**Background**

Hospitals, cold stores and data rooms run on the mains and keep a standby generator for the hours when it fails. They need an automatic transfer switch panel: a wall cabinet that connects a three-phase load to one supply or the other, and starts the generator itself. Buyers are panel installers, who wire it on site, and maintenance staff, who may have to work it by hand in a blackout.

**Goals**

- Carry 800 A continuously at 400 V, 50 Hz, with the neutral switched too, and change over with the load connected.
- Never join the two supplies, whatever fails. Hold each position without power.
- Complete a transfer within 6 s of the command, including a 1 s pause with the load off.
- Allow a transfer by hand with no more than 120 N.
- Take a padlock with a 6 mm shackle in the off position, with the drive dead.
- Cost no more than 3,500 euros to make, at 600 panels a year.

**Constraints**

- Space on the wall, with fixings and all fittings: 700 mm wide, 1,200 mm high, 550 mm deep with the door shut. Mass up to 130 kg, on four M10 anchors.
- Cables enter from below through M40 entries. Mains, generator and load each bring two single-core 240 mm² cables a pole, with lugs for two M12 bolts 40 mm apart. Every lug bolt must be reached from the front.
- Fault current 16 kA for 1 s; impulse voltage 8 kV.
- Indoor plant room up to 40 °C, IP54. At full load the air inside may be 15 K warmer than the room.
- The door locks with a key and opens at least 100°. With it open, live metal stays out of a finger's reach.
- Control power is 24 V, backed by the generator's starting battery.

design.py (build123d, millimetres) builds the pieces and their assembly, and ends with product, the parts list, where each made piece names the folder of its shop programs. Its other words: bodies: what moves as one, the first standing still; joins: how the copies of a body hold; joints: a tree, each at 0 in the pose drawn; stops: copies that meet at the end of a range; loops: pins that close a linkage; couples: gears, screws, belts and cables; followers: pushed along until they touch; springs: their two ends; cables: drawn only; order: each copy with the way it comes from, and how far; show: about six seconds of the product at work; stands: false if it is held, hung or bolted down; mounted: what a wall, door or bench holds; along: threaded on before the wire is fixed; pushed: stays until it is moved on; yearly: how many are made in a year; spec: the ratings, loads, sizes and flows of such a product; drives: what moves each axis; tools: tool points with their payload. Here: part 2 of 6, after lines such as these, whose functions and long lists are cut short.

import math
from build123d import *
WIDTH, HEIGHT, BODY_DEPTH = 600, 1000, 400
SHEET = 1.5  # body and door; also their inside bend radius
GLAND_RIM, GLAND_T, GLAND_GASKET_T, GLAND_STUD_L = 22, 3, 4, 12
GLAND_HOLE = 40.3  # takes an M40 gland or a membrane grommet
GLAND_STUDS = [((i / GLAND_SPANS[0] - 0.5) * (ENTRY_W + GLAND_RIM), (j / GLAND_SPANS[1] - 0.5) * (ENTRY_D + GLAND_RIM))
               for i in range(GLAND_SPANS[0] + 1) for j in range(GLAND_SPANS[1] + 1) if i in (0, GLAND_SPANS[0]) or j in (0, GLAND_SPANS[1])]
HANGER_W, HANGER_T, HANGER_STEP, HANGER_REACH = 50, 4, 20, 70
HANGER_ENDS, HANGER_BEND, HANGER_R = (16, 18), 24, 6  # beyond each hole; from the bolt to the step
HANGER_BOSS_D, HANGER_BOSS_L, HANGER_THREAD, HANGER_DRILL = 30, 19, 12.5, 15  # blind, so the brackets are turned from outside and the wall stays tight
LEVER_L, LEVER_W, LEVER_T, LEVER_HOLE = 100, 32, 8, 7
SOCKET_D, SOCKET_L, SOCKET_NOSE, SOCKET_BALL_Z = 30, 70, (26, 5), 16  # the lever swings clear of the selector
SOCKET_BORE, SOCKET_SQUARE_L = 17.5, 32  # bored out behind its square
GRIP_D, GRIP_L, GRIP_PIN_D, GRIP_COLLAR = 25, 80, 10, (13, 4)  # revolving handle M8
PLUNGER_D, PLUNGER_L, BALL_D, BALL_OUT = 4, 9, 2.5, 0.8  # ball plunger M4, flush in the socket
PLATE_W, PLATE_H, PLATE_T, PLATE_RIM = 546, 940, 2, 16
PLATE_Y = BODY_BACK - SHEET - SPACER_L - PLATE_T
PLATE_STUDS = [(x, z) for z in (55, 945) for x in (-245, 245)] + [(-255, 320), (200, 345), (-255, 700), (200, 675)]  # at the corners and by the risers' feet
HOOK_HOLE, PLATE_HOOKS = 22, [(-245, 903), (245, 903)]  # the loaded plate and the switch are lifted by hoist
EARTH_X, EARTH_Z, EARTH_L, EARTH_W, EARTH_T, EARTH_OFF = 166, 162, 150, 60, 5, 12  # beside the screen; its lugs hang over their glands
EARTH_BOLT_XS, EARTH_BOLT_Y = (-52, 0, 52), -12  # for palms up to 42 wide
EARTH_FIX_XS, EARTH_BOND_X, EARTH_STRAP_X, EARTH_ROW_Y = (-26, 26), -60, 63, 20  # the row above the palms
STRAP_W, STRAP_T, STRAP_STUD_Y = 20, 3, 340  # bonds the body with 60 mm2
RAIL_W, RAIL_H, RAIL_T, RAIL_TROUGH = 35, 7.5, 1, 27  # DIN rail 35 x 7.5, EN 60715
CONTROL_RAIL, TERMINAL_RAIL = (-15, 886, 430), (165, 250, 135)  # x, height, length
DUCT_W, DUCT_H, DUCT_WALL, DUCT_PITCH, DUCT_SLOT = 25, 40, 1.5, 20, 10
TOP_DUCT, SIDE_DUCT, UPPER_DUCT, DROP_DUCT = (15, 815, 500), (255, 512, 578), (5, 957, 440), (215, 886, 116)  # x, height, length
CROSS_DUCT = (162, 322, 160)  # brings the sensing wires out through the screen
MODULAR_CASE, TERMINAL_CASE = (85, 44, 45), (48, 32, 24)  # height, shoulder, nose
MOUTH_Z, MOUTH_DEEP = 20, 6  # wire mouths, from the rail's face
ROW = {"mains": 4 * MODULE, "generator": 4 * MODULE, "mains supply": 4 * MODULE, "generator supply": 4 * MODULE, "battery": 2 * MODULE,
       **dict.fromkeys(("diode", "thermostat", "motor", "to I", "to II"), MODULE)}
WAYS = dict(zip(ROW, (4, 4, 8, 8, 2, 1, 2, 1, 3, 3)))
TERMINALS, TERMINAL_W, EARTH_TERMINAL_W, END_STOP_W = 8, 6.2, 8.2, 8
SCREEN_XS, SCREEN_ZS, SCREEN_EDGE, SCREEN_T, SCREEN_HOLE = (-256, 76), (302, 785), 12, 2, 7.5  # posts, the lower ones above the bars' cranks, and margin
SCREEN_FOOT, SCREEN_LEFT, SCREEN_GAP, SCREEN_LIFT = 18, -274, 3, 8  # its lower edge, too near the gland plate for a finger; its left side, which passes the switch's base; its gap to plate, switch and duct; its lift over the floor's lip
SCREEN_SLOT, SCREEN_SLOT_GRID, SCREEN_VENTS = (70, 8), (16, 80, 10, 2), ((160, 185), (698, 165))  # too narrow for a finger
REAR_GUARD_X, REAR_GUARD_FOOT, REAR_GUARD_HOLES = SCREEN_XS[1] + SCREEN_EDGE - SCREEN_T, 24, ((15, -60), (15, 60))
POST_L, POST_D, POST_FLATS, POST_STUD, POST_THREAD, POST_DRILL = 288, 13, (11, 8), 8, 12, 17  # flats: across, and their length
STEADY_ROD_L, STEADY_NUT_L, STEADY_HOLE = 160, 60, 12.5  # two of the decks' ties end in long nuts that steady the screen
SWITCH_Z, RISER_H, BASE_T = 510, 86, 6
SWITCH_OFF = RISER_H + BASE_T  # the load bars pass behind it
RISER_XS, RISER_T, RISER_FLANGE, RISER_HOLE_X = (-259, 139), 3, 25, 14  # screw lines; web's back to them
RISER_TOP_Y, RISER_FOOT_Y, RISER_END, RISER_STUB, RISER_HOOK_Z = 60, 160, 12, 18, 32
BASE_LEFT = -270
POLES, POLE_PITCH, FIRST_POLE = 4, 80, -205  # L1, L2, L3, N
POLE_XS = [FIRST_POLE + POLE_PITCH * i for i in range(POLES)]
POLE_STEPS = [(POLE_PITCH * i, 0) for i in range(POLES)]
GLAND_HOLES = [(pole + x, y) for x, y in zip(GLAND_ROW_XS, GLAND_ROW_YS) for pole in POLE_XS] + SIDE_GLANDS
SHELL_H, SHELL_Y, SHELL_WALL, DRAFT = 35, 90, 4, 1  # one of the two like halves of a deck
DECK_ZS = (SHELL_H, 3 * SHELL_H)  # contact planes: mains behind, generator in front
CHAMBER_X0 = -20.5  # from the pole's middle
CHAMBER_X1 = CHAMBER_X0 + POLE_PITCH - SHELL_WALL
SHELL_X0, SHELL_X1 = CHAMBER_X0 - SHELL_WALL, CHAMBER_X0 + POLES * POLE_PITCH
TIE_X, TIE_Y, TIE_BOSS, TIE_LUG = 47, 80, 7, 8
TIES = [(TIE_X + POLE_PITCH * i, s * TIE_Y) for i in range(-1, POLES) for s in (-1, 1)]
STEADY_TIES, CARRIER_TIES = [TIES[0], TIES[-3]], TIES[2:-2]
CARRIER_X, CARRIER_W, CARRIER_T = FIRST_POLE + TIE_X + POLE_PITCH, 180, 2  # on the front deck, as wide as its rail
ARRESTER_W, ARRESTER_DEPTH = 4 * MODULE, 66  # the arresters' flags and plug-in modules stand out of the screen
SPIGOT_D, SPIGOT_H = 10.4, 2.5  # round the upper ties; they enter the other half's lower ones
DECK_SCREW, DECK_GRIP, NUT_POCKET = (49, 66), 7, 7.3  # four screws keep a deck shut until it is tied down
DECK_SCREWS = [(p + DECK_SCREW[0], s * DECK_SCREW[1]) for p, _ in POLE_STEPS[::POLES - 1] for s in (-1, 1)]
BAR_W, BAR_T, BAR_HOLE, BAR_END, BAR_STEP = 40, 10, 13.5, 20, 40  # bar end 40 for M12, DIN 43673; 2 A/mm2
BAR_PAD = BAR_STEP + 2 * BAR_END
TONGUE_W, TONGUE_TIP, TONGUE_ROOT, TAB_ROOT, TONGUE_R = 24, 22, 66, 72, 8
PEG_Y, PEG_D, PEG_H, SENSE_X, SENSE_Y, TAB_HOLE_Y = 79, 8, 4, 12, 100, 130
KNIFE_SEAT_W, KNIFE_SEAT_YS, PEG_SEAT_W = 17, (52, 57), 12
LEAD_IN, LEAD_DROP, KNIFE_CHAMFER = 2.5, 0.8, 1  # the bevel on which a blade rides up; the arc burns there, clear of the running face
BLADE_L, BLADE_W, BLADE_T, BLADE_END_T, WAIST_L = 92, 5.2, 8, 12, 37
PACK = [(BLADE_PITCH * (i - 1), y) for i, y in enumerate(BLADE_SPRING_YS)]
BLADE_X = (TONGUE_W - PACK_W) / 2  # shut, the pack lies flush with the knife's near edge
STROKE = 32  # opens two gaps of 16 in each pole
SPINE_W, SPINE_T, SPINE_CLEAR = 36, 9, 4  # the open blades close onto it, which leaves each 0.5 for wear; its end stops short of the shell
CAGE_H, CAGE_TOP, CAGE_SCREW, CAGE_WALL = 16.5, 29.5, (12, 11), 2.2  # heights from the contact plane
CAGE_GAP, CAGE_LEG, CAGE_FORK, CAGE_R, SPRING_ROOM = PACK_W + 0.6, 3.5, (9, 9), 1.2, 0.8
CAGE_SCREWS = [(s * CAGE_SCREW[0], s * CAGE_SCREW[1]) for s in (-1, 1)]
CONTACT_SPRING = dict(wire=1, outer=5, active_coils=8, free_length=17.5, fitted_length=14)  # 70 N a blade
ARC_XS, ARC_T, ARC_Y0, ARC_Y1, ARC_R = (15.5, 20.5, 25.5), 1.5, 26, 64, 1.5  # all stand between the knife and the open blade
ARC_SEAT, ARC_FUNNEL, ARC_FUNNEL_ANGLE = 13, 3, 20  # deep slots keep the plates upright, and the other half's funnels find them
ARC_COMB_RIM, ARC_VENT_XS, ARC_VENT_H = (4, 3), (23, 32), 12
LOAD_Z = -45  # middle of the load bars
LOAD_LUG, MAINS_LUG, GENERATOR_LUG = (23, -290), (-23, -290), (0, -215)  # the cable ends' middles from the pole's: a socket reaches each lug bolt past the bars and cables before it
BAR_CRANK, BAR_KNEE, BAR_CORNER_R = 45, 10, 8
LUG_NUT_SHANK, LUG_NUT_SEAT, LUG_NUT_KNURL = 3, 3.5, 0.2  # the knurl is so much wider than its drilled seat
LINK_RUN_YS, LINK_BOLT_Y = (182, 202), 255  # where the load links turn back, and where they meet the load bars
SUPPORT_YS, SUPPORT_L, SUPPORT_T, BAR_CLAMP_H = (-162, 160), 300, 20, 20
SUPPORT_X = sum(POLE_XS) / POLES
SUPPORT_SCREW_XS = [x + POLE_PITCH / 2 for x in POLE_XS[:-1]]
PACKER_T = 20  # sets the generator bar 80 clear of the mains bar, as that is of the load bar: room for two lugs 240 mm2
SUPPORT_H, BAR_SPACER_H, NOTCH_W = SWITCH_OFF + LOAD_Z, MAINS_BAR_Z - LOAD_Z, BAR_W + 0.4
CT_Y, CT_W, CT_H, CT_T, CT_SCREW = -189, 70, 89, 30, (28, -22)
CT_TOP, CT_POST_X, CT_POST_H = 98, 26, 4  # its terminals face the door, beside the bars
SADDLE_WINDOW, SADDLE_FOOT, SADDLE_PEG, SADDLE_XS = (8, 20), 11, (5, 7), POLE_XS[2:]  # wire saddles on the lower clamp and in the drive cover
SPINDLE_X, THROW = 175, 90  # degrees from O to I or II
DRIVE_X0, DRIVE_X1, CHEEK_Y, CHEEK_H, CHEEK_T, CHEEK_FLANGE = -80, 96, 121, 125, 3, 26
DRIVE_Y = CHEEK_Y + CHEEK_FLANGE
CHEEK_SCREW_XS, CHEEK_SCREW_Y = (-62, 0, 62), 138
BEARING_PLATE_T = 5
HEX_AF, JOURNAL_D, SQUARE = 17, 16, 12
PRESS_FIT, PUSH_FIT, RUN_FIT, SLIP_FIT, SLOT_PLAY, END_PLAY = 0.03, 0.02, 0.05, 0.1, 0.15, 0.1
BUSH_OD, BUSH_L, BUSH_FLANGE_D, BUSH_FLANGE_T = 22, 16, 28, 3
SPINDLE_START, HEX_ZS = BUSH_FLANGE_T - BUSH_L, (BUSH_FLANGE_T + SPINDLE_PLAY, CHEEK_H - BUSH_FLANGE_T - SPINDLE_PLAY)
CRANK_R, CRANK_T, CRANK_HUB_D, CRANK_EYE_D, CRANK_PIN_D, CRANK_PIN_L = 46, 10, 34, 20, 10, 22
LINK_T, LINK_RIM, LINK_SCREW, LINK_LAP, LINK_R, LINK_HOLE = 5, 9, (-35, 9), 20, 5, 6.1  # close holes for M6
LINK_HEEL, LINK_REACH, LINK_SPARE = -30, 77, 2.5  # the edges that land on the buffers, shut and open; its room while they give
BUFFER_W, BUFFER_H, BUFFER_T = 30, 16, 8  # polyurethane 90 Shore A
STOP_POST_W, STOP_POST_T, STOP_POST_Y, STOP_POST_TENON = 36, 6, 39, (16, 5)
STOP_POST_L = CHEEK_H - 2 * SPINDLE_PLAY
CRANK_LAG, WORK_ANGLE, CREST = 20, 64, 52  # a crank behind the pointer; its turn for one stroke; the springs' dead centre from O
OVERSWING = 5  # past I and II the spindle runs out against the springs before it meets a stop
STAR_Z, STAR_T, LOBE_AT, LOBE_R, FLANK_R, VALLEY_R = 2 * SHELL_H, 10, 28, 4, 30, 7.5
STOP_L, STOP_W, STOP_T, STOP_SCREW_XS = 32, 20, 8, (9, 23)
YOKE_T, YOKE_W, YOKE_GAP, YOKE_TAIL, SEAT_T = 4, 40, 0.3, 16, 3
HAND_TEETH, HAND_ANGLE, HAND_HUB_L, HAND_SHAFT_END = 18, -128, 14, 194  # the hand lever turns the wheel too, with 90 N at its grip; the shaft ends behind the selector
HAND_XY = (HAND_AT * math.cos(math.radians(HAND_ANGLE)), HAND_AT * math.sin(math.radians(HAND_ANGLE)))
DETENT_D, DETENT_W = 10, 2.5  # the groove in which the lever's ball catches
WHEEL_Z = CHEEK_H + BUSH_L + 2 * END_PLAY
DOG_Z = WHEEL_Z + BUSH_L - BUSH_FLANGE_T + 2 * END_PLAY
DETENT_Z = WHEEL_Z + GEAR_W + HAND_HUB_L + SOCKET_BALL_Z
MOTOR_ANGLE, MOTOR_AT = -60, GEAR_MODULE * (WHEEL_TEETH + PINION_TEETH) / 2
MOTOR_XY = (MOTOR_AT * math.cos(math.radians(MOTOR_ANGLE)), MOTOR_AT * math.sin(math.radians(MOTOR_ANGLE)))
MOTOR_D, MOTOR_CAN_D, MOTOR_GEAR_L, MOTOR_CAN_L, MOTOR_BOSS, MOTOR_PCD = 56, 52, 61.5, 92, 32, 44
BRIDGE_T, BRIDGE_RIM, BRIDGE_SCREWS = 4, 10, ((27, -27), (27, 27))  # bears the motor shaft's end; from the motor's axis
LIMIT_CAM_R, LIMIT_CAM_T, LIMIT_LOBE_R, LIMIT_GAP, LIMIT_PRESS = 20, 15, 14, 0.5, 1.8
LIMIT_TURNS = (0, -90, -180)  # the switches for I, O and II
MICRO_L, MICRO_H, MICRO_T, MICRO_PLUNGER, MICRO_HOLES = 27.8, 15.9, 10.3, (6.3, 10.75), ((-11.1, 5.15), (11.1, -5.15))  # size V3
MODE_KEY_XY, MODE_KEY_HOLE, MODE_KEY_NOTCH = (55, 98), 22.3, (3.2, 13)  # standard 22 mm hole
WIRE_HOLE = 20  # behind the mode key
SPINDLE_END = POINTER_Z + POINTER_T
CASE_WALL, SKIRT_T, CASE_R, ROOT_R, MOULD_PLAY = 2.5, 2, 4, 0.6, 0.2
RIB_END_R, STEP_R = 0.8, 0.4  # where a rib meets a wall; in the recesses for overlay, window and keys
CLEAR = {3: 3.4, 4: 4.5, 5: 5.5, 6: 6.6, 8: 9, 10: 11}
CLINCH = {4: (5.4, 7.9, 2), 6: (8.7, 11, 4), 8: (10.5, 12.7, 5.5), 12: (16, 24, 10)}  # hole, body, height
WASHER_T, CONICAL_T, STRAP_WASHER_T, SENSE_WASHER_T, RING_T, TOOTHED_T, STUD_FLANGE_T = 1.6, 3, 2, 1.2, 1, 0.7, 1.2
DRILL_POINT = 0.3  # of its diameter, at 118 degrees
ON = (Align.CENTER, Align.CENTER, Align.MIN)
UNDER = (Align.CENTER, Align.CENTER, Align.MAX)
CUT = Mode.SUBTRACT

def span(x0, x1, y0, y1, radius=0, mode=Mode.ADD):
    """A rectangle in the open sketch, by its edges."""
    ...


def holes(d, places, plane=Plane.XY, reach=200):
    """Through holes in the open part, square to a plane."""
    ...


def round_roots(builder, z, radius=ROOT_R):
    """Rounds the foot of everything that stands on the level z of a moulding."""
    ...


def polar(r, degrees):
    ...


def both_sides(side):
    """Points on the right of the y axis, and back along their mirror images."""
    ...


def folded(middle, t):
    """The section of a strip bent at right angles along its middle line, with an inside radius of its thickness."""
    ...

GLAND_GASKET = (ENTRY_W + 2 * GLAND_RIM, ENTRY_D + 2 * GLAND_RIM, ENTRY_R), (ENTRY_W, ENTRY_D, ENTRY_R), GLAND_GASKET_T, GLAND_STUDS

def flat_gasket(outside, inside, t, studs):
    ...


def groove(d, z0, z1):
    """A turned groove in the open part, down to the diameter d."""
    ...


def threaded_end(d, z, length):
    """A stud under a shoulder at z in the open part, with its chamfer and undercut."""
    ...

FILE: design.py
def make_gland_plate():
    """Aluminium, so that no steel closes round a single core."""
    with BuildPart() as plate:
        with BuildSketch():
            RectangleRounded(*GLAND_GASKET[0])
        extrude(amount=GLAND_T)
        holes(GLAND_HOLE, GLAND_HOLES)
        holes(CLEAR[6], GLAND_STUDS)
    return plate.part


def make_gland_gasket():
    return flat_gasket(*GLAND_GASKET)


def make_grommet():
    r, lip = GLAND_HOLE / 2, 2.2
    with BuildPart() as grommet:
        with BuildSketch(Plane.XZ):
            span(16, 24, -lip, GLAND_T + lip, 0.8)
            span(0, 17, -lip, 0.8 - lip)  # the skin that the cable pierces
            span(r, 25, 0, GLAND_T, mode=CUT)
        revolve(axis=Axis.Z)
    return grommet.part


def make_wall_bracket():
    t = HANGER_T
    with BuildPart() as bracket:
        with BuildSketch(Plane.YZ):
            add(folded([(-HANGER_ENDS[0], t / 2), (HANGER_BEND, t / 2), (HANGER_BEND, HANGER_STEP + t / 2), (HANGER_REACH + HANGER_ENDS[1], HANGER_STEP + t / 2)], t))
        extrude(amount=HANGER_W / 2, both=True)
        ends = bracket.edges().filter_by(Axis.Z).group_by(Axis.Y)
        fillet(ends[0] + ends[-1], HANGER_R)
        holes(CLEAR[8], [(0, 0)])
        holes(CLEAR[10], [(0, HANGER_REACH)])  # M10 wall anchor
    return bracket.part


def make_bracket_boss():
    """Welded all round to the inside of the back wall."""
    core = 6.8
    with BuildPart() as boss:
        Cylinder(HANGER_BOSS_D / 2, HANGER_BOSS_L, align=ON)
        Cylinder(4, HANGER_THREAD, align=ON, mode=CUT)  # tapped M8
        Cylinder(core / 2, HANGER_DRILL, align=ON, mode=CUT)
        with Locations((0, 0, HANGER_DRILL)):
            Cone(core / 2, 0, DRILL_POINT * core, align=ON, mode=CUT)
    return boss.part


def make_hand_lever():
    """The arm of a crank that turns the hand shaft. It goes all round, so it fits any way."""
    with BuildPart() as lever:
        with BuildSketch():
            SlotCenterPoint((0, -LEVER_L / 2), (0, 0), LEVER_W)
        extrude(amount=LEVER_T)
        holes(LEVER_HOLE, [(0, 0)])
        holes(8, [(0, -LEVER_L)])  # tapped M8
    return lever.part


def make_lever_socket():
    """Welded to the lever; its nose, on z = 0, passes through the drive cover and stops on the hand pinion."""
    (nose, cone), square = SOCKET_NOSE, SQUARE + SLIP_FIT
    with BuildPart() as socket:
        with Locations((0, 0, cone)):
            Cone(nose / 2, SOCKET_D / 2, cone, align=UNDER)
            Cylinder(SOCKET_D / 2, SOCKET_L - cone, align=ON)
        Box(square, square, SOCKET_L, align=ON, mode=CUT)
        with Locations((0, 0, SOCKET_SQUARE_L)):
            Cylinder(SOCKET_BORE / 2, SOCKET_L, align=ON, mode=CUT)
            Cone(0, SOCKET_BORE / 2, DRILL_POINT * SOCKET_BORE, align=UNDER, mode=CUT)
        holes(PLUNGER_D, [(0, SOCKET_BALL_Z)], Plane.YZ.offset(SOCKET_D / 2), SOCKET_D / 2)  # tapped M4
    return socket.part


def make_ball_plunger():
    with BuildPart() as body:
        Cylinder(PLUNGER_D / 2, PLUNGER_L, align=UNDER)
        chamfer(body.edges().filter_by(GeomType.CIRCLE), 0.4)
        Cylinder(BALL_D / 2 - 0.04, 0.2, align=UNDER, mode=CUT)  # rolled in, keeps the ball
        with Locations((0, 0, -0.18)):
            Cylinder(BALL_D / 2 + 0.05, 0.6 * PLUNGER_L, align=UNDER, mode=CUT)
        with Locations((0, 0, -PLUNGER_L)):
            Box(PLUNGER_D, 0.6, 0.9, align=ON, mode=CUT)
    return body.part


def make_plunger_ball():
    with BuildPart() as ball:
        with Locations((0, 0, BALL_OUT - BALL_D / 2)):
            Sphere(BALL_D / 2)
    return ball.part


def make_grip_pin():
    """The fixed part of a revolving handle: a stud M8, a hexagon collar on z = 0, and a head that keeps the sleeve."""
    with BuildPart() as pin:
        add(hexagon_blank(*GRIP_COLLAR))
        Cylinder(4, LEVER_T, align=UNDER)
        Cylinder(GRIP_PIN_D / 2, GRIP_L - 10, align=ON)
        with Locations((0, 0, GRIP_L - 10)):
            Cylinder(GRIP_PIN_D / 2 + 2, 4, align=ON)
    return pin.part


def make_grip():
    foot = GRIP_COLLAR[1] + MOULD_PLAY
    with BuildPart() as grip:
        with Locations((0, 0, foot)):
            Cylinder(GRIP_D / 2, GRIP_L, align=ON)
        fillet(grip.edges().filter_by(GeomType.CIRCLE), 4)
        holes(GRIP_PIN_D + MOULD_PLAY, [(0, 0)])
        with Locations((0, 0, GRIP_L - 10 - MOULD_PLAY)):
            Cylinder(GRIP_PIN_D / 2 + 2 + MOULD_PLAY, GRIP_L, align=ON, mode=CUT)
    return grip.part


# ---- Mounting plate and what it carries


def fixings(length, step):
    """Screw places along a rail or duct, from its middle."""
    end = length / 2 - step / 2
    return (-end, 0, end) if length > 300 else (-end, end)


RAIL_SCREWS = [(x + d, z) for x, z, length in (CONTROL_RAIL, TERMINAL_RAIL) for d in fixings(length, 25)]
CARRIER_STUDS = [(x, 0) for x in fixings(CARRIER_W, 25)]
REAR_GUARD_SCREWS = [(REAR_GUARD_X + x, SWITCH_Z + y) for x, y in REAR_GUARD_HOLES]
DUCT_SCREWS = [(x + d, z) for x, z, length in (TOP_DUCT, UPPER_DUCT, CROSS_DUCT) for d in fixings(length, 80)]
DUCT_SCREWS += [(x, z + d) for x, z, length in (SIDE_DUCT, DROP_DUCT) for d in fixings(length, 80)]
CT_SCREWS = [(x + s * CT_SCREW[0], SWITCH_Z + CT_Y + CT_SCREW[1]) for x in POLE_XS[:3] for s in (-1, 1)]
RISER_SCREWS = [(x, SWITCH_Z + s * RISER_FOOT_Y) for x in RISER_XS for s in (-1, 1)]
SUPPORT_SCREWS = [(x, SWITCH_Z + y) for y in SUPPORT_YS for x in SUPPORT_SCREW_XS]
SCREEN_POSTS = [(x, z) for z in SCREEN_ZS for x in SCREEN_XS]
EARTH_SCREWS = [(EARTH_X + x, EARTH_Z + EARTH_ROW_Y) for x in EARTH_FIX_XS]
EARTH_HOLES = {BAR_HOLE: [(x, EARTH_BOLT_Y) for x in EARTH_BOLT_XS], CLEAR[6]: [(x, EARTH_ROW_Y) for x in (EARTH_BOND_X, *EARTH_FIX_XS)], CLINCH[8][0]: [(EARTH_STRAP_X, EARTH_ROW_Y)]}
STRAP_STUD = (WIDTH / 2 - SHEET - STUD_FLANGE_T - EARTH_X - EARTH_STRAP_X, PLATE_Y - EARTH_OFF - EARTH_T - STRAP_STUD_Y)  # from the strap's seat on the bar
CLINCH_NUTS = RISER_SCREWS + SUPPORT_SCREWS + SCREEN_POSTS + EARTH_SCREWS
SMALL_NUTS = RAIL_SCREWS + DUCT_SCREWS + CT_SCREWS + REAR_GUARD_SCREWS


def make_mounting_plate():
    """Its face lies on z = 0, and y is the height over the floor."""
    side = (PLATE_W - PLATE_T) / 2
    with BuildPart() as plate:
        with BuildSketch(Plane.XZ.offset(-HEIGHT / 2)):
            add(folded([(-side, -PLATE_RIM), (-side, -PLATE_T / 2), (side, -PLATE_T / 2), (side, -PLATE_RIM)], PLATE_T))
        extrude(amount=PLATE_H / 2, both=True)
        holes(CLEAR[10], PLATE_STUDS)
        holes(CLINCH[6][0], CLINCH_NUTS)
        holes(CLINCH[4][0], SMALL_NUTS)
        holes(HOOK_HOLE, PLATE_HOOKS)
    return plate.part


def make_earth_bar():
    with BuildPart() as bar:
        Box(EARTH_L, EARTH_W, EARTH_T, align=ON)
        for d, places in EARTH_HOLES.items():
            holes(d, places)
    return bar.part


def make_earth_strap():
    """From the face of the earth bar, on z = 0, round the corner to a stud on the side wall."""
    (x, z), t = STRAP_STUD, STRAP_T
    with BuildPart() as strap:
        with BuildSketch(Plane.XZ):
            add(folded([(-STRAP_W / 2, t / 2), (x - t / 2, t / 2), (x - t / 2, z + STRAP_W / 2)], t))
        extrude(amount=STRAP_W / 2, both=True)
        holes(CLEAR[8], [(0, 0)])
        holes(CLEAR[8], [(0, z)], Plane.YZ)
    return strap.part


def make_screen():
    """A hood over all bare live metal, down to the plate on three sides and open below for the cables.
    The fan blows in through the lower slots, and the warm air leaves by the upper."""
    t, face = SCREEN_T, POST_L + SCREEN_T / 2
    left, right, top = SCREEN_LEFT, SCREEN_XS[1] + SCREEN_EDGE, SCREEN_ZS[1] + SCREEN_EDGE
    below, above = SWITCH_Z - SHELL_Y - SCREEN_GAP - SCREEN_LIFT, SWITCH_Z + SHELL_Y + SCREEN_GAP  # room to lift it, still too narrow for a finger

    def side(edge, way, end):
        return folded([(edge - way * 4 * t, face), (edge - way * t / 2, face), (edge - way * t / 2, end)], t)

    with BuildPart() as screen:
        with BuildSketch(Plane.XY.offset(POST_L)):
            span(left + 2 * t, right - 2 * t, SCREEN_FOOT, top - 2 * t)
        extrude(amount=t)
        with BuildSketch(Plane.YZ.offset(left + 2 * t)):
            add(side(top, 1, SCREEN_GAP))
        extrude(amount=right - left - 4 * t)
        with BuildSketch(Plane.XZ.offset(2 * t - top)):
            add(side(left, -1, SCREEN_GAP))
        extrude(amount=top - 2 * t - SCREEN_FOOT)
        for y0, y1 in ((SCREEN_FOOT, below), (above, top - 2 * t)):  # the switch passes between these two
            with BuildSketch(Plane.XZ.offset(-y1)):
                add(side(right, 1, SCREEN_GAP))
            extrude(amount=y1 - y0)
        with BuildSketch(Plane.YZ.offset(right)):
            with Locations(*SCREEN_VENTS):
                with GridLocations(*SCREEN_SLOT_GRID):
                    SlotOverall(*SCREEN_SLOT, rotation=90)
            with Locations((CROSS_DUCT[1], 0)):
                RectangleRounded(DUCT_W + 2 * SCREEN_GAP, 2 * (DUCT_H + SCREEN_GAP), SCREEN_GAP)
        extrude(amount=-t, mode=CUT)
        with BuildSketch(Plane.XY.offset(POST_L)):  # for the arresters' noses
            with Locations((CARRIER_X, SWITCH_Z)):
                RectangleRounded(2 * ARRESTER_W + SCREEN_GAP, MODULAR_CASE[2] + SCREEN_GAP, t)
        extrude(amount=t, mode=CUT)
        holes(SCREEN_HOLE, SCREEN_POSTS, Plane.XY.offset(face), t)
        holes(STEADY_HOLE, [(FIRST_POLE + x, SWITCH_Z + y) for x, y in STEADY_TIES], Plane.XY.offset(face), t)
    return screen.part


def make_rear_guard():
    """Stands on the plate in line with the screen's right side, and shuts the window behind the switch's base."""
    t = PLATE_T
    with BuildPart() as guard:
        with BuildSketch(Plane.XZ):
            add(folded([(REAR_GUARD_FOOT, t / 2), (t / 2, t / 2), (t / 2, RISER_H - SCREEN_GAP)], t))
        extrude(amount=SHELL_Y, both=True)
        holes(CLEAR[4], REAR_GUARD_HOLES)
    return guard.part


def make_arrester_carrier():
    """Under six of the decks' ties, which bond it to the base. It brings the surge arresters within 0.4 m of lead of the bars."""
    with BuildPart() as carrier:
        with BuildSketch():
            RectangleRounded(CARRIER_W, 2 * SHELL_Y, 4)
        extrude(amount=CARRIER_T)
        holes(CLEAR[6], [(FIRST_POLE + x - CARRIER_X, y) for x, y in CARRIER_TIES])
        holes(4, CARRIER_STUDS)  # for clinch studs M4
    return carrier.part


def hexagon_post(af, length, stud):
    """An M6 stud below, tapped M6 above."""
    with BuildPart() as post:
        with BuildSketch():
            RegularPolygon(af / 2, 6, major_radius=False)
        extrude(amount=length)
        threaded_end(6, 0, stud)
        with Locations((0, 0, length)):
            Hole(3, POST_THREAD)
            Hole(2.5, POST_DRILL)
    return post.part


def make_screen_post():
    """Round, since a hexagon's corner could come too near the neutral load bar. Two flats at its front end take a spanner."""
    with BuildPart() as post:
        Cylinder(POST_D / 2, POST_L, align=ON)
        with BuildSketch(Plane.XY.offset(POST_L)):
            Rectangle(2 * POST_D, 2 * POST_D)
            Rectangle(2 * POST_D, POST_FLATS[0], mode=CUT)
        extrude(amount=-POST_FLATS[1], mode=CUT)
        threaded_end(6, 0, POST_STUD)
        with Locations((0, 0, POST_L)):
            Hole(3, POST_THREAD)
            Hole(2.5, POST_DRILL)
    return post.part


def make_rail(length):
    with BuildPart() as rail:
        with BuildSketch(Plane.YZ):
            span(-RAIL_W / 2, RAIL_W / 2, RAIL_H - RAIL_T, RAIL_H)
            span(-RAIL_TROUGH / 2, RAIL_TROUGH / 2, 0, RAIL_H)
            span(RAIL_T - RAIL_TROUGH / 2, RAIL_TROUGH / 2 - RAIL_T, RAIL_T, RAIL_H, mode=CUT)
        extrude(amount=length / 2, both=True)
        with BuildSketch():
            with GridLocations(25, 1, length // 25, 1):
                SlotOverall(15, 5.3)
        extrude(amount=RAIL_T, mode=CUT)
    return rail.part


def make_duct(length):
    with BuildPart() as duct:
        Box(length, DUCT_W, DUCT_H - DUCT_WALL, align=ON)
        with Locations((0, 0, DUCT_WALL)):
            Box(length, DUCT_W - 2 * DUCT_WALL, DUCT_H, align=ON, mode=CUT)
        with Locations((0, 0, 8)):
            with GridLocations(DUCT_PITCH, 1, length // DUCT_PITCH, 1):
                Box(DUCT_SLOT, DUCT_W, DUCT_H, align=ON, mode=CUT)
        holes(CLEAR[4], [(x, 0) for x in fixings(length, 80)])
    return duct.part


def make_duct_lid(length):
    with BuildPart() as lid:
        with BuildSketch(Plane.YZ):
            span(-DUCT_W / 2 - 0.5, DUCT_W / 2 + 0.5, DUCT_H - 5, DUCT_H)
            span(-DUCT_W / 2, DUCT_W / 2, DUCT_H - 5, DUCT_H - DUCT_WALL, mode=CUT)
        extrude(amount=length / 2, both=True)
    return lid.part


def rail_device(w, h, shoulder, nose, depth, ways=1, toggle=False):
    """A case with a DIN foot, the rail's face on z = 0, and a wire mouth and screw for each way at top and bottom."""
    with BuildPart() as case:
        with BuildSketch(Plane.YZ):
            span(-h / 2, h / 2, -5.5, shoulder)
            span(-nose / 2, nose / 2, 0, depth)
            span(-16, 16, -5.5, 0, mode=CUT)
            span(-RAIL_W / 2 - 0.1, RAIL_W / 2 + 0.1, -1.2, 0, mode=CUT)
        extrude(amount=w / 2, both=True)
        if ways:
            mouth = min(8, w / ways - 2)
            with Locations((0, 0, MOUTH_Z)):
                with GridLocations(w / ways, h, ways, 2):
                    Box(mouth, 2 * MOUTH_DEEP, 8, mode=CUT)
            with Locations((0, 0, shoulder)):
                with GridLocations(w / ways, (h + nose) / 2, ways, 2):
                    Cylinder(min(3, mouth / 2), 8, mode=CUT)
        if toggle:
            with Locations((0, 4, depth)):
                Box(w - 6, 6, 14, rotation=(-30, 0, 0))
    return case.part


def modular(device, depth=60, toggle=False):
    return rail_device(ROW[device], *MODULAR_CASE, depth, WAYS[device], toggle)


def make_terminal():
    return rail_device(TERMINAL_W, *TERMINAL_CASE, 42)


def make_earth_terminal():
    return rail_device(EARTH_TERMINAL_W, *TERMINAL_CASE, 42)


def make_current_transformer():
    """Its foot stands on z = 0; the bar runs through it along y."""
    bar = SWITCH_OFF + LOAD_Z
    with BuildPart() as case:
        with BuildSketch(Plane.XZ):
            with Locations((0, CT_TOP - CT_H / 2)):
                RectangleRounded(CT_W, CT_H, 6)
            span(-25, 25, 0, 10)
            with Locations((0, bar)):
                Rectangle(BAR_W + 0.5, BAR_T + 0.5, mode=CUT)  # window for a bar 40 x 10
                Circle(16, mode=CUT)
        extrude(amount=CT_T / 2, both=True)
        with BuildSketch():
            span(-CT_W / 2, CT_W / 2, CT_SCREW[1] - 6, CT_T / 2, 3)
        extrude(amount=3)
        holes(CLEAR[4], [(s * CT_SCREW[0], CT_SCREW[1]) for s in (-1, 1)])
        with Locations(*[(s * CT_POST_X, 0, CT_TOP) for s in (-1, 1)]):  # secondary terminals
            Cylinder(2.75, CT_POST_H, align=ON)
    return case.part


# ---- Switch decks and bars


def make_riser():
    """A channel that stands the switch off the plate; its feet reach past the switch."""
    web, t = RISER_HOLE_X - RISER_T / 2, RISER_T
    edge, foot, top = RISER_HOLE_X - RISER_FLANGE, RISER_FOOT_Y + RISER_END, SHELL_Y
    with BuildPart() as riser:
        with BuildSketch(Plane.XZ):
            add(folded([(edge, t / 2), (web, t / 2), (web, RISER_H - t / 2), (edge, RISER_H - t / 2)], t))
        extrude(amount=foot, both=True)
        with BuildSketch(Plane.YZ):
            Polygon((foot, RISER_STUB), (foot, RISER_H), (top, RISER_H), (top, RISER_H - RISER_STUB), align=None)
            mirror(about=Plane.YZ)
        extrude(amount=RISER_FLANGE, both=True, mode=CUT)
        holes(HOOK_HOLE, [(s * SHELL_Y, RISER_HOOK_Z) for s in (-1, 1)], Plane.YZ)
        holes(CLEAR[6], [(0, s * RISER_FOOT_Y) for s in (-1, 1)])
        holes(CLINCH[6][0], [(0, s * RISER_TOP_Y) for s in (-1, 1)], Plane.XY.offset(RISER_H), t)
    return riser.part


LIMIT_PLACES = [Rot(0, 0, turn) * Pos(-MICRO_PLUNGER[0], -MICRO_PLUNGER[1] - LIMIT_CAM_R - LIMIT_GAP) for turn in LIMIT_TURNS]
LIMIT_SCREWS = [tuple((place * Pos(*hole)).position)[:2] for place in LIMIT_PLACES for hole in MICRO_HOLES]
CHEEK_SCREWS = [(x, s * CHEEK_SCREW_Y) for s in (1, -1) for x in CHEEK_SCREW_XS]
PILLARS = [(x, y) for x, y in CHEEK_SCREWS if x]
MOTOR_SCREWS = [polar(MOTOR_PCD / 2, MOTOR_ANGLE + 45 + 90 * i) for i in range(4)]
BRIDGE_FEET = [(MOTOR_XY[0] + x, MOTOR_XY[1] + y) for x, y in BRIDGE_SCREWS]
BASE_TIES = [(FIRST_POLE - SPINDLE_X + x, y) for x, y in TIES]
BASE_SCREWS = [(x - SPINDLE_X, s * RISER_TOP_Y) for x in RISER_XS for s in (-1, 1)]
HEX_CORNERS = [polar((HEX_AF + SLIP_FIT) / math.sqrt(3), 60 * i) for i in range(6)]
STOP_PLACES = [Rot(0, 0, CRANK_LAG + s * (THROW + OVERSWING)) * Pos(CRANK_R, s * CRANK_PIN_D / 2) * Rot(0, 0, s * 90) for s in (1, -1)]
STOP_SCREWS = [tuple((place * Pos(x, 0)).position)[:2] for place in STOP_PLACES for x in STOP_SCREW_XS]
STOP_POSTS = [(x + way * (BUFFER_T + STOP_POST_T / 2), s * STOP_POST_Y) for x, way in ((LINK_HEEL - STROKE, -1), (LINK_REACH, 1)) for s in (-1, 1)]


def post_mortises():
    """Through the open part, for the stop posts' tenons."""
    with Locations(*STOP_POSTS):
        Box(STOP_POST_T + 2 * SLOT_PLAY, STOP_POST_TENON[0] + 2 * SLOT_PLAY, 4 * BASE_T, mode=CUT)


def make_switch_base():
    """Carries decks and drive; its origin is the spindle's."""
    with BuildPart() as base:
        with BuildSketch() as outline:
            span(BASE_LEFT - SPINDLE_X, 0, -SHELL_Y, SHELL_Y)
            span(DRIVE_X0, DRIVE_X1, -DRIVE_Y, DRIVE_Y)
            with Locations(MOTOR_XY):  # the motor's opening runs out to the edge
                span(0, MOTOR_D, -MOTOR_D / 2 - 1, MOTOR_D / 2 + 1, mode=CUT)
            fillet(outline.vertices(), 4)
        extrude(amount=-BASE_T)
        holes(BUSH_OD, [(0, 0), HAND_XY])  # reamed H7
        holes(MOTOR_D + 2, [MOTOR_XY])
        holes(WIRE_HOLE, [MODE_KEY_XY])  # the drive's wires leave to the rear
        holes(CLEAR[6], BASE_SCREWS + CHEEK_SCREWS)
        post_mortises()
        holes(6, BASE_TIES)  # tapped M6
        holes(3, LIMIT_SCREWS)  # tapped M3
    return base.part


def deck_outside():
    with BuildPart() as block:
        with BuildSketch() as outline:
            span(SHELL_X0, SHELL_X1, -SHELL_Y, SHELL_Y)
            for s in (-1, 1):
                span(TIE_X - POLE_PITCH - TIE_LUG, SHELL_X0, s * (2 * TIE_Y - SHELL_Y), s * SHELL_Y)  # lugs for the end screws
            with Locations(*POLE_STEPS[1:]):
                with Locations((-POLE_PITCH / 2, 0)):
                    Rectangle(SHELL_WALL, 2 * (TAB_HOLE_Y + BAR_END))  # barriers between the terminals
            fillet(outline.vertices(), 1.5)
        extrude(amount=-SHELL_H, taper=DRAFT)
        with BuildSketch(Plane.XY.offset(-SHELL_H)):  # pockets for a screw's head in one half and its nut in the other
            with Locations(*DECK_SCREWS):
                RegularPolygon(NUT_POCKET / 2 + (SHELL_H - DECK_GRIP) * math.tan(math.radians(DRAFT)), 6, major_radius=False, rotation=30)
        extrude(amount=SHELL_H - DECK_GRIP, taper=DRAFT, mode=CUT)
    return block.part


def make_deck_shell():
    """Half a deck, parted on the contact plane. Two of them trap the fixed contacts and arc plates and guide the spine."""
    inside, floor = SHELL_Y - SHELL_WALL, SHELL_WALL - SHELL_H
    with BuildPart() as shell:
        add(deck_outside())
        with BuildSketch() as chambers:
            with Locations(*POLE_STEPS):
                span(CHAMBER_X0, TIE_X - TIE_BOSS, -inside, inside)
                span(CHAMBER_X0, CHAMBER_X1, TIE_BOSS - DECK_SCREW[1], DECK_SCREW[1] - TIE_BOSS)
            with Locations(*POLE_STEPS[1:-1]):
                span(CHAMBER_X0, CHAMBER_X1, TIE_BOSS - TIE_Y, TIE_Y - TIE_BOSS)
            fillet(chambers.vertices(), 3)
        extrude(amount=floor, taper=DRAFT, mode=CUT)
        with BuildSketch(Plane.XY.offset(floor)):  # seats under each fixed contact
            with Locations(*POLE_STEPS):
                for s in (-1, 1):
                    span(-KNIFE_SEAT_W / 2, KNIFE_SEAT_W / 2, s * KNIFE_SEAT_YS[0], s * KNIFE_SEAT_YS[1], 1.5)
                    span(-PEG_SEAT_W / 2, PEG_SEAT_W / 2, s * (PEG_Y - PEG_SEAT_W / 2), s * (inside + SHELL_WALL / 2), 1.5)
        extrude(amount=-floor - BAR_T / 2, taper=DRAFT)
        with BuildSketch(Plane.XY.offset(floor)):  # combs for the arc plates
            with Locations(*POLE_STEPS):
                for s in (-1, 1):
                    span(ARC_XS[0] - ARC_COMB_RIM[0], ARC_XS[-1] + ARC_COMB_RIM[0], s * (ARC_Y0 - ARC_COMB_RIM[1]), s * (ARC_Y1 + ARC_COMB_RIM[1]), 2)
        extrude(amount=ARC_SEAT, taper=DRAFT)
        for depth, taper, mouth in ((ARC_SEAT, DRAFT / 2, 0), (ARC_FUNNEL, ARC_FUNNEL_ANGLE, 2)):  # slots, and their funnels
            with BuildSketch(Plane.XY.offset(floor + ARC_SEAT)):
                with Locations(*[(p + x, s * (ARC_Y0 + ARC_Y1) / 2) for p, _ in POLE_STEPS for x in ARC_XS for s in (-1, 1)]):
                    Rectangle(ARC_T + 0.3 + mouth, ARC_Y1 - ARC_Y0 + 0.3 + mouth)
            extrude(amount=-depth, taper=taper, mode=CUT)
        with BuildSketch():  # the terminals pass the walls
            with Locations(*POLE_STEPS):
                for s in (-1, 1):
                    span(-BAR_W / 2 - 0.2, BAR_W / 2 + 0.2, s * TAB_ROOT, s * (SHELL_Y + 1))
        extrude(amount=-BAR_T / 2, taper=DRAFT, mode=CUT)
        with BuildSketch():  # arc gas leaves upward and downward
            with Locations(*POLE_STEPS):
                for s in (-1, 1):
                    span(*ARC_VENT_XS, s * (inside - 2), s * (SHELL_Y + 1))
        extrude(amount=-ARC_VENT_H, taper=DRAFT, mode=CUT)
        with BuildSketch():  # the spine's guide
            span(0, SHELL_X1 + 1, -SPINE_W / 2 - 0.25, SPINE_W / 2 + 0.25)
        extrude(amount=-SPINE_T / 2 - SLOT_PLAY, taper=DRAFT, mode=CUT)
        with BuildSketch(Plane.XY.offset(-BAR_T / 2)):
            with Locations(*[(p, s * PEG_Y) for p, _ in POLE_STEPS for s in (-1, 1)]):
                Circle(PEG_D / 2 - SLIP_FIT)
        extrude(amount=PEG_H, taper=DRAFT)
        with Locations(*[(x, y) for x, y in TIES if y > 0]):
            Cone(SPIGOT_D / 2, SPIGOT_D / 2 - 0.2, SPIGOT_H, align=ON)
        with Locations(*[(x, y) for x, y in TIES if y < 0]):
            Cone(SPIGOT_D / 2, SPIGOT_D / 2 + SLOT_PLAY, SPIGOT_H + 0.5, align=UNDER, mode=CUT)
        with Locations(*[(x, y, SPIGOT_H) for x, y in TIES]):
            Cone(CLEAR[6] / 2, CLEAR[6] / 2 + 0.4, SHELL_H + SPIGOT_H, align=UNDER, mode=CUT)
        with Locations(*DECK_SCREWS):
            Cone(CLEAR[4] / 2, CLEAR[4] / 2 + SLOT_PLAY, DECK_GRIP, align=UNDER, mode=CUT)
    return shell.part

def contact_outline():
    side = [(TONGUE_W / 2, TONGUE_TIP), (TONGUE_W / 2, TONGUE_ROOT), (BAR_W / 2, TAB_ROOT), (BAR_W / 2, TAB_HOLE_Y + BAR_END)]
    with BuildSketch() as outline:
        Polygon(*both_sides(side), align=None)
        fillet(outline.vertices().group_by(Axis.Y)[1], TONGUE_R)
    return outline.sketch


def make_fixed_contact():
    """Terminal and knife in one bar; the origin is the middle of the pole."""
    with BuildPart() as contact:
        extrude(contact_outline(), BAR_T / 2, both=True)
        flanks = [e for e in contact.edges().filter_by(Plane.XY) if TONGUE_TIP + 1 < e.center().Y < TAB_ROOT]
        chamfer(flanks, KNIFE_CHAMFER)
        holes(PEG_D, [(0, PEG_Y)])
        holes(5, [(SENSE_X, SENSE_Y)])  # tapped M5 for the lead to arrester and sensing
        holes(BAR_HOLE, [(0, TAB_HOLE_Y)])
    return contact.part


BLADE_SECTION = [(LEAD_IN - BLADE_W / 2, 0), (BLADE_W / 2, 0), (BLADE_W / 2, BLADE_END_T), (-BLADE_W / 2, BLADE_END_T), (-BLADE_W / 2, LEAD_DROP)]


def make_contact_blade():
    """One of the six that pinch both knives of a pole and share its current; the cage's roof lies between its thick ends."""
    with BuildPart() as blade:
        with BuildSketch(Plane.XZ):
            Polygon(*BLADE_SECTION, align=None)
        extrude(amount=BLADE_L / 2, both=True)
        with Locations((0, 0, BLADE_T)):
            Box(BLADE_W, WAIST_L, BLADE_END_T, align=ON, mode=CUT)
    return blade.part


def make_blade_cage():
    """Straddles a pack of blades and backs each one's spring in a pocket; z = 0 is the contact plane."""
    foot, seat = SPINE_T / 2, BAR_T / 2 + BLADE_T + CONTACT_SPRING["fitted_length"]
    on_spine, pocket = Plane.XY.offset(foot), CONTACT_SPRING["outer"] / 2 + SPRING_ROOM
    with BuildPart() as cage:
        with BuildSketch(on_spine) as outline:
            Rectangle(CAGE_GAP + 2 * CAGE_LEG, SPINE_W)
            with Locations(*CAGE_SCREWS):
                Rectangle(*CAGE_FORK)
            fillet(outline.vertices(), CAGE_R)
        extrude(amount=CAGE_H - foot, taper=DRAFT)
        with BuildSketch(Plane.XY.offset(CAGE_H)):  # open slots, so that no weld line lies under a screw
            for x, y in CAGE_SCREWS:
                SlotCenterPoint((2 * x, y), (x, y), CLEAR[4] + MOULD_PLAY)
        extrude(amount=foot - CAGE_H, taper=DRAFT, mode=CUT)
        with BuildSketch(Plane.XY.offset(CAGE_H)):  # three domes that blend into each other
            with Locations(*PACK):
                Circle(CONTACT_SPRING["outer"] / 2 + STEP_R + CAGE_WALL + CAGE_R)
            offset(amount=-CAGE_R)
        extrude(amount=CAGE_TOP - CAGE_H, taper=DRAFT)
        root, crown = cage.edges(Select.LAST).filter_by(Plane.XY).group_by(Axis.Z)
        fillet(root, ROOT_R)
        fillet(crown, STEP_R + CAGE_WALL)
        with BuildSketch(on_spine):
            Rectangle(CAGE_GAP, 2 * SPINE_W)
        extrude(amount=CAGE_H - CAGE_WALL - foot, taper=DRAFT, mode=CUT)
        fillet(cage.edges(Select.LAST).filter_by(Axis.Y).group_by(Axis.Z)[-1], CAGE_R)
        with BuildSketch(on_spine):
            with Locations(*PACK):
                Circle(pocket)
        extrude(amount=seat - foot, taper=DRAFT, mode=CUT)
        round_roots(cage, seat, STEP_R)
    return cage.part


SPINE_LINK_X = SPINDLE_X - STROKE + LINK_SCREW[0] - FIRST_POLE
SPINE_ENDS = (CHAMBER_X0 + SPINE_CLEAR, SPINE_LINK_X + LINK_LAP / 2)
SPINE_CAGE_HOLES = [(p + BLADE_X + i * CAGE_SCREW[0], j * CAGE_SCREW[1]) for p, _ in POLE_STEPS for i in (-1, 1) for j in (-1, 1)]
SPINE_LINK_HOLES = [(SPINE_LINK_X, s * LINK_SCREW[1]) for s in (-1, 1)]


def make_spine():
    """The insulating bar that slides the four poles of a deck together."""
    with BuildPart() as spine:
        with BuildSketch():
            span(*SPINE_ENDS, -SPINE_W / 2, SPINE_W / 2)
        extrude(amount=SPINE_T / 2, both=True)
        holes(4, SPINE_CAGE_HOLES)  # tapped M4
        holes(LINK_HOLE, SPINE_LINK_HOLES)
    return spine.part


def arc_plate_corners():
    """Its legs straddle both blades, and the vee between them draws the arc in."""
    half, notch, tip = SHELL_H - SHELL_WALL - END_PLAY, BAR_T / 2 + BLADE_END_T + 2, BLADE_L / 2 + 2
    return [(0, tip + 8), *both_sides([(notch, tip), (notch, ARC_Y0), (half, ARC_Y0), (half, ARC_Y1)])]


def make_arc_plate():
    with BuildPart() as plate:
        with BuildSketch() as outline:
            Polygon(*arc_plate_corners(), align=None)
            fillet(outline.vertices(), ARC_R)
        extrude(amount=ARC_T / 2, both=True)
    return plate.part


def lug_holes(lug):
    return [(lug[0], lug[1] + s * BAR_STEP / 2) for s in (1, -1)]


def flat_bar(lug, joint_y):
    """From its joint down to the end for two cable lugs back to back, cranked if that lies to one side. Nuts are pressed in behind it."""
    (x, y), seat = lug, CLINCH[12][0]
    knee, run, mitre = y + BAR_PAD / 2 + BAR_KNEE, abs(x) / math.tan(math.radians(BAR_CRANK)), math.copysign(math.tan(math.radians(BAR_CRANK / 2)), x)
    left, right = ([(e, joint_y + BAR_END), *([(e, knee + run + e * mitre), (x + e, knee + e * mitre)] if x else []), (x + e, y - BAR_PAD / 2)] for e in (-BAR_W / 2, BAR_W / 2))
    with BuildPart() as bar:
        with BuildSketch() as outline:
            Polygon(*left, *right[::-1], align=None)
            if x:
                fillet(outline.vertices().sort_by(Axis.Y)[:-2], BAR_CORNER_R)
        extrude(amount=BAR_T / 2, both=True)
        holes(BAR_HOLE, [*lug_holes(lug), (0, joint_y)])
        with Locations(*[(*hole, LUG_NUT_SEAT - BAR_T / 2) for hole in lug_holes(lug)]):
            Cylinder(seat / 2, LUG_NUT_SEAT, align=UNDER, mode=CUT)
            Cone(seat / 2, 0, DRILL_POINT * seat, align=ON, mode=CUT)
    return bar.part


def make_load_bar():
    return flat_bar(LOAD_LUG, LINK_BOLT_Y)


def make_mains_bar():
    return flat_bar(MAINS_LUG, -TAB_HOLE_Y)


def make_generator_bar():
    return flat_bar(GENERATOR_LUG, -TAB_HOLE_Y)


def make_bar_packer():
    with BuildPart() as packer:
        Box(BAR_W, 2 * BAR_END, PACKER_T, align=ON)
        holes(BAR_HOLE, [(0, 0)])
    return packer.part


def link_middle(deck):
    """The corners of a link's middle line, from a deck's upper terminal back to the load bar."""
    high, low, run = DECK_ZS[deck] + BAR_T, LOAD_Z + BAR_T * (deck + 1), LINK_RUN_YS[deck]
    return [(TAB_HOLE_Y - BAR_END, high), (run, high), (run, low), (LINK_BOLT_Y + BAR_END, low)]


def load_link(deck):
    with BuildPart() as link:
        with BuildSketch(Plane.YZ):
            add(folded(link_middle(deck), BAR_T))
        extrude(amount=BAR_W / 2, both=True)
        holes(BAR_HOLE, [(0, TAB_HOLE_Y), (0, LINK_BOLT_Y)])
    return link.part


def make_rear_link_bar():
    return load_link(0)


def make_front_link_bar():
    return load_link(1)


def bar_comb(height, notched):
    """A laminate strip on edge, notched for half of each bar at the heights named."""
    with BuildPart() as comb:
        Box(SUPPORT_L, SUPPORT_T, height, align=ON)
        with Locations(*[(x - SUPPORT_X, 0, z) for x in POLE_XS for z in notched]):
            Box(NOTCH_W, SUPPORT_T, BAR_T, mode=CUT)
        holes(CLEAR[6], [(x - SUPPORT_X, 0) for x in SUPPORT_SCREW_XS])
    return comb.part


def make_bar_support():
    return bar_comb(SUPPORT_H, [SUPPORT_H])


def make_bar_spacer():
    return bar_comb(BAR_SPACER_H, [0, BAR_SPACER_H])


def make_bar_clamp():
    d, depth = SADDLE_PEG[0], SADDLE_PEG[1] + 1
    with BuildPart() as clamp:
        add(bar_comb(BAR_CLAMP_H, [0]))
        with Locations(*[(x - SUPPORT_X, 0, BAR_CLAMP_H - depth) for x in SADDLE_XS]):  # blind holes for the saddles, with the drill's point
            Cylinder(d / 2, depth, align=ON, mode=CUT)
            Cone(0, d / 2, DRILL_POINT * d, align=UNDER, mode=CUT)
    return clamp.part


def make_wire_saddle():
    """The wires run through it along x; the ribs of its peg grip the hole."""
    (w, h), (d, length) = SADDLE_WINDOW, SADDLE_PEG
    with BuildPart() as saddle:
        with BuildSketch(Plane.YZ):
            span(-w / 2 - 1.5, w / 2 + 1.5, 0, SADDLE_FOOT + h + 1.5, 1.5)
            span(-w / 2, w / 2, SADDLE_FOOT, SADDLE_FOOT + h, 1, mode=CUT)
            span(-0.4, 0.4, SADDLE_FOOT + h, SADDLE_FOOT + 2 * h, mode=CUT)
        extrude(amount=3, both=True)
        Cylinder(d / 2 + SLIP_FIT, length, align=UNDER)
        chamfer(saddle.edges().sort_by(Axis.Z)[0], 0.8)
    return saddle.part


# ---- Drive


def make_drive_cheek():
    """A channel between base and bearing plate; its web seats a main spring and guides the yoke's tail."""
    t = CHEEK_T
    with BuildPart() as cheek:
        with BuildSketch(Plane.YZ):
            add(folded([(DRIVE_Y, t / 2), (CHEEK_Y + t / 2, t / 2), (CHEEK_Y + t / 2, CHEEK_H - t / 2), (DRIVE_Y, CHEEK_H - t / 2)], t))
        extrude(amount=DRIVE_X0, both=True)
        with Locations(*[(0, CHEEK_Y, STAR_Z + s * (STAR_T / 2 + YOKE_GAP + YOKE_T / 2)) for s in (-1, 1)]):
            Box(YOKE_TAIL + 2 * SLOT_PLAY, 3 * t, YOKE_T + 2 * SLOT_PLAY, mode=CUT)
        holes(CLINCH[6][0], [(x, CHEEK_SCREW_Y) for x in CHEEK_SCREW_XS])
    return cheek.part


def make_bearing_plate():
    with BuildPart() as plate:
        with BuildSketch():
            span(DRIVE_X0, DRIVE_X1, -DRIVE_Y, DRIVE_Y, 4)
        extrude(amount=BEARING_PLATE_T)
        holes(BUSH_OD, [(0, 0), HAND_XY])  # bored H7
        holes(MOTOR_BOSS, [MOTOR_XY])  # bored H7
        holes(CLEAR[5], [(MOTOR_XY[0] + x, MOTOR_XY[1] + y) for x, y in MOTOR_SCREWS])
        holes(CLEAR[6], CHEEK_SCREWS + STOP_SCREWS)
        holes(6, BRIDGE_FEET)  # tapped M6
        post_mortises()
        holes(WIRE_HOLE, [MODE_KEY_XY])  # for the key switch's wires
    return plate.part


def make_stop_block():
    """Under the bearing plate. The front crank's pin meets its end when the hand lever is turned on past I or II."""
    with BuildPart() as block:
        with BuildSketch():
            span(0, STOP_L, -STOP_W / 2, STOP_W / 2)
        extrude(amount=-STOP_T)
        holes(6, [(x, 0) for x in STOP_SCREW_XS])  # tapped M6
    return block.part


def make_stop_post():
    """Trapped by its tenons between base and bearing plate. A pair at each end of the stroke carries the buffers."""
    width, length = STOP_POST_TENON
    with BuildPart() as post:
        with BuildSketch():
            span(-STOP_POST_W / 2, STOP_POST_W / 2, 0, STOP_POST_L, 1)
            span(-width / 2, width / 2, -length, STOP_POST_L + length, 1.5)
        extrude(amount=STOP_POST_T / 2, both=True)
    return post.part


def make_buffer():
    """Catches a link's edge as its contacts snap shut or open."""
    with BuildPart() as buffer:
        Box(BUFFER_W, BUFFER_H, BUFFER_T, align=ON)
    return buffer.part


def hexagon_shaft(square, end):
    """Hexagon bar, turned to a journal at each end, the front one milled square from a shoulder on."""
    with BuildPart() as shaft:
        with Locations((0, 0, SPINDLE_START)):
            Cylinder((JOURNAL_D - RUN_FIT) / 2, end - SPINDLE_START, align=ON)
        chamfer(shaft.edges().filter_by(GeomType.CIRCLE), 1)
        with Locations((0, 0, HEX_ZS[0])):
            add(hexagon_blank(HEX_AF, HEX_ZS[1] - HEX_ZS[0]))
        with BuildSketch(Plane.XY.offset(square)):
            Circle(JOURNAL_D)
            Rectangle(SQUARE - RUN_FIT, SQUARE - RUN_FIT, mode=CUT)
        extrude(amount=end - square, mode=CUT)
    return shaft.part


def make_spindle():
    """Its square carries dog and pointer and ends flush, so that no tool can turn it past the snap."""
    return hexagon_shaft(DOG_Z, SPINDLE_END)


def make_hand_shaft():
    """Its square carries the hand pinion and takes the lever, whose ball rides up the cone and drops into the groove."""
    with BuildPart() as shaft:
        add(hexagon_shaft(WHEEL_Z, HAND_SHAFT_END))
        groove(DETENT_D, DETENT_Z - DETENT_W / 2, DETENT_Z + DETENT_W / 2)
        with BuildSketch(Plane.XZ):
            Polygon((DETENT_D / 2, HAND_SHAFT_END), (JOURNAL_D / 2, HAND_SHAFT_END - (JOURNAL_D - DETENT_D) / 2), (JOURNAL_D / 2, HAND_SHAFT_END), align=None)
        revolve(axis=Axis.Z, mode=CUT)
    return shaft.part


def hexagon_bore(turn=0):
    """Broached to slide onto the spindle."""
    RegularPolygon((HEX_AF + SLIP_FIT) / 2, 6, major_radius=False, rotation=turn, mode=CUT)


def crank_arm(square):
    hub, eye = CRANK_HUB_D / 2, CRANK_EYE_D / 2
    lean = math.degrees(math.acos((hub - eye) / CRANK_R))
    (x0, y0), (x1, y1) = polar(hub, lean), polar(eye, lean)
    with BuildPart() as arm:
        with BuildSketch():
            Polygon((x0, -y0), (CRANK_R + x1, -y1), (CRANK_R + x1, y1), (x0, y0), align=None)
            Circle(hub)
            with Locations((CRANK_R, 0)):
                Circle(eye)
                Circle((CRANK_PIN_D - PRESS_FIT) / 2, mode=CUT)  # reamed under size
            if square:
                Rectangle(SQUARE, SQUARE, mode=CUT)
            else:
                hexagon_bore(CRANK_LAG)
        extrude(amount=CRANK_T)
    return arm.part


def make_crank():
    return crank_arm(square=False)


def make_drive_dog():
    return crank_arm(square=True)
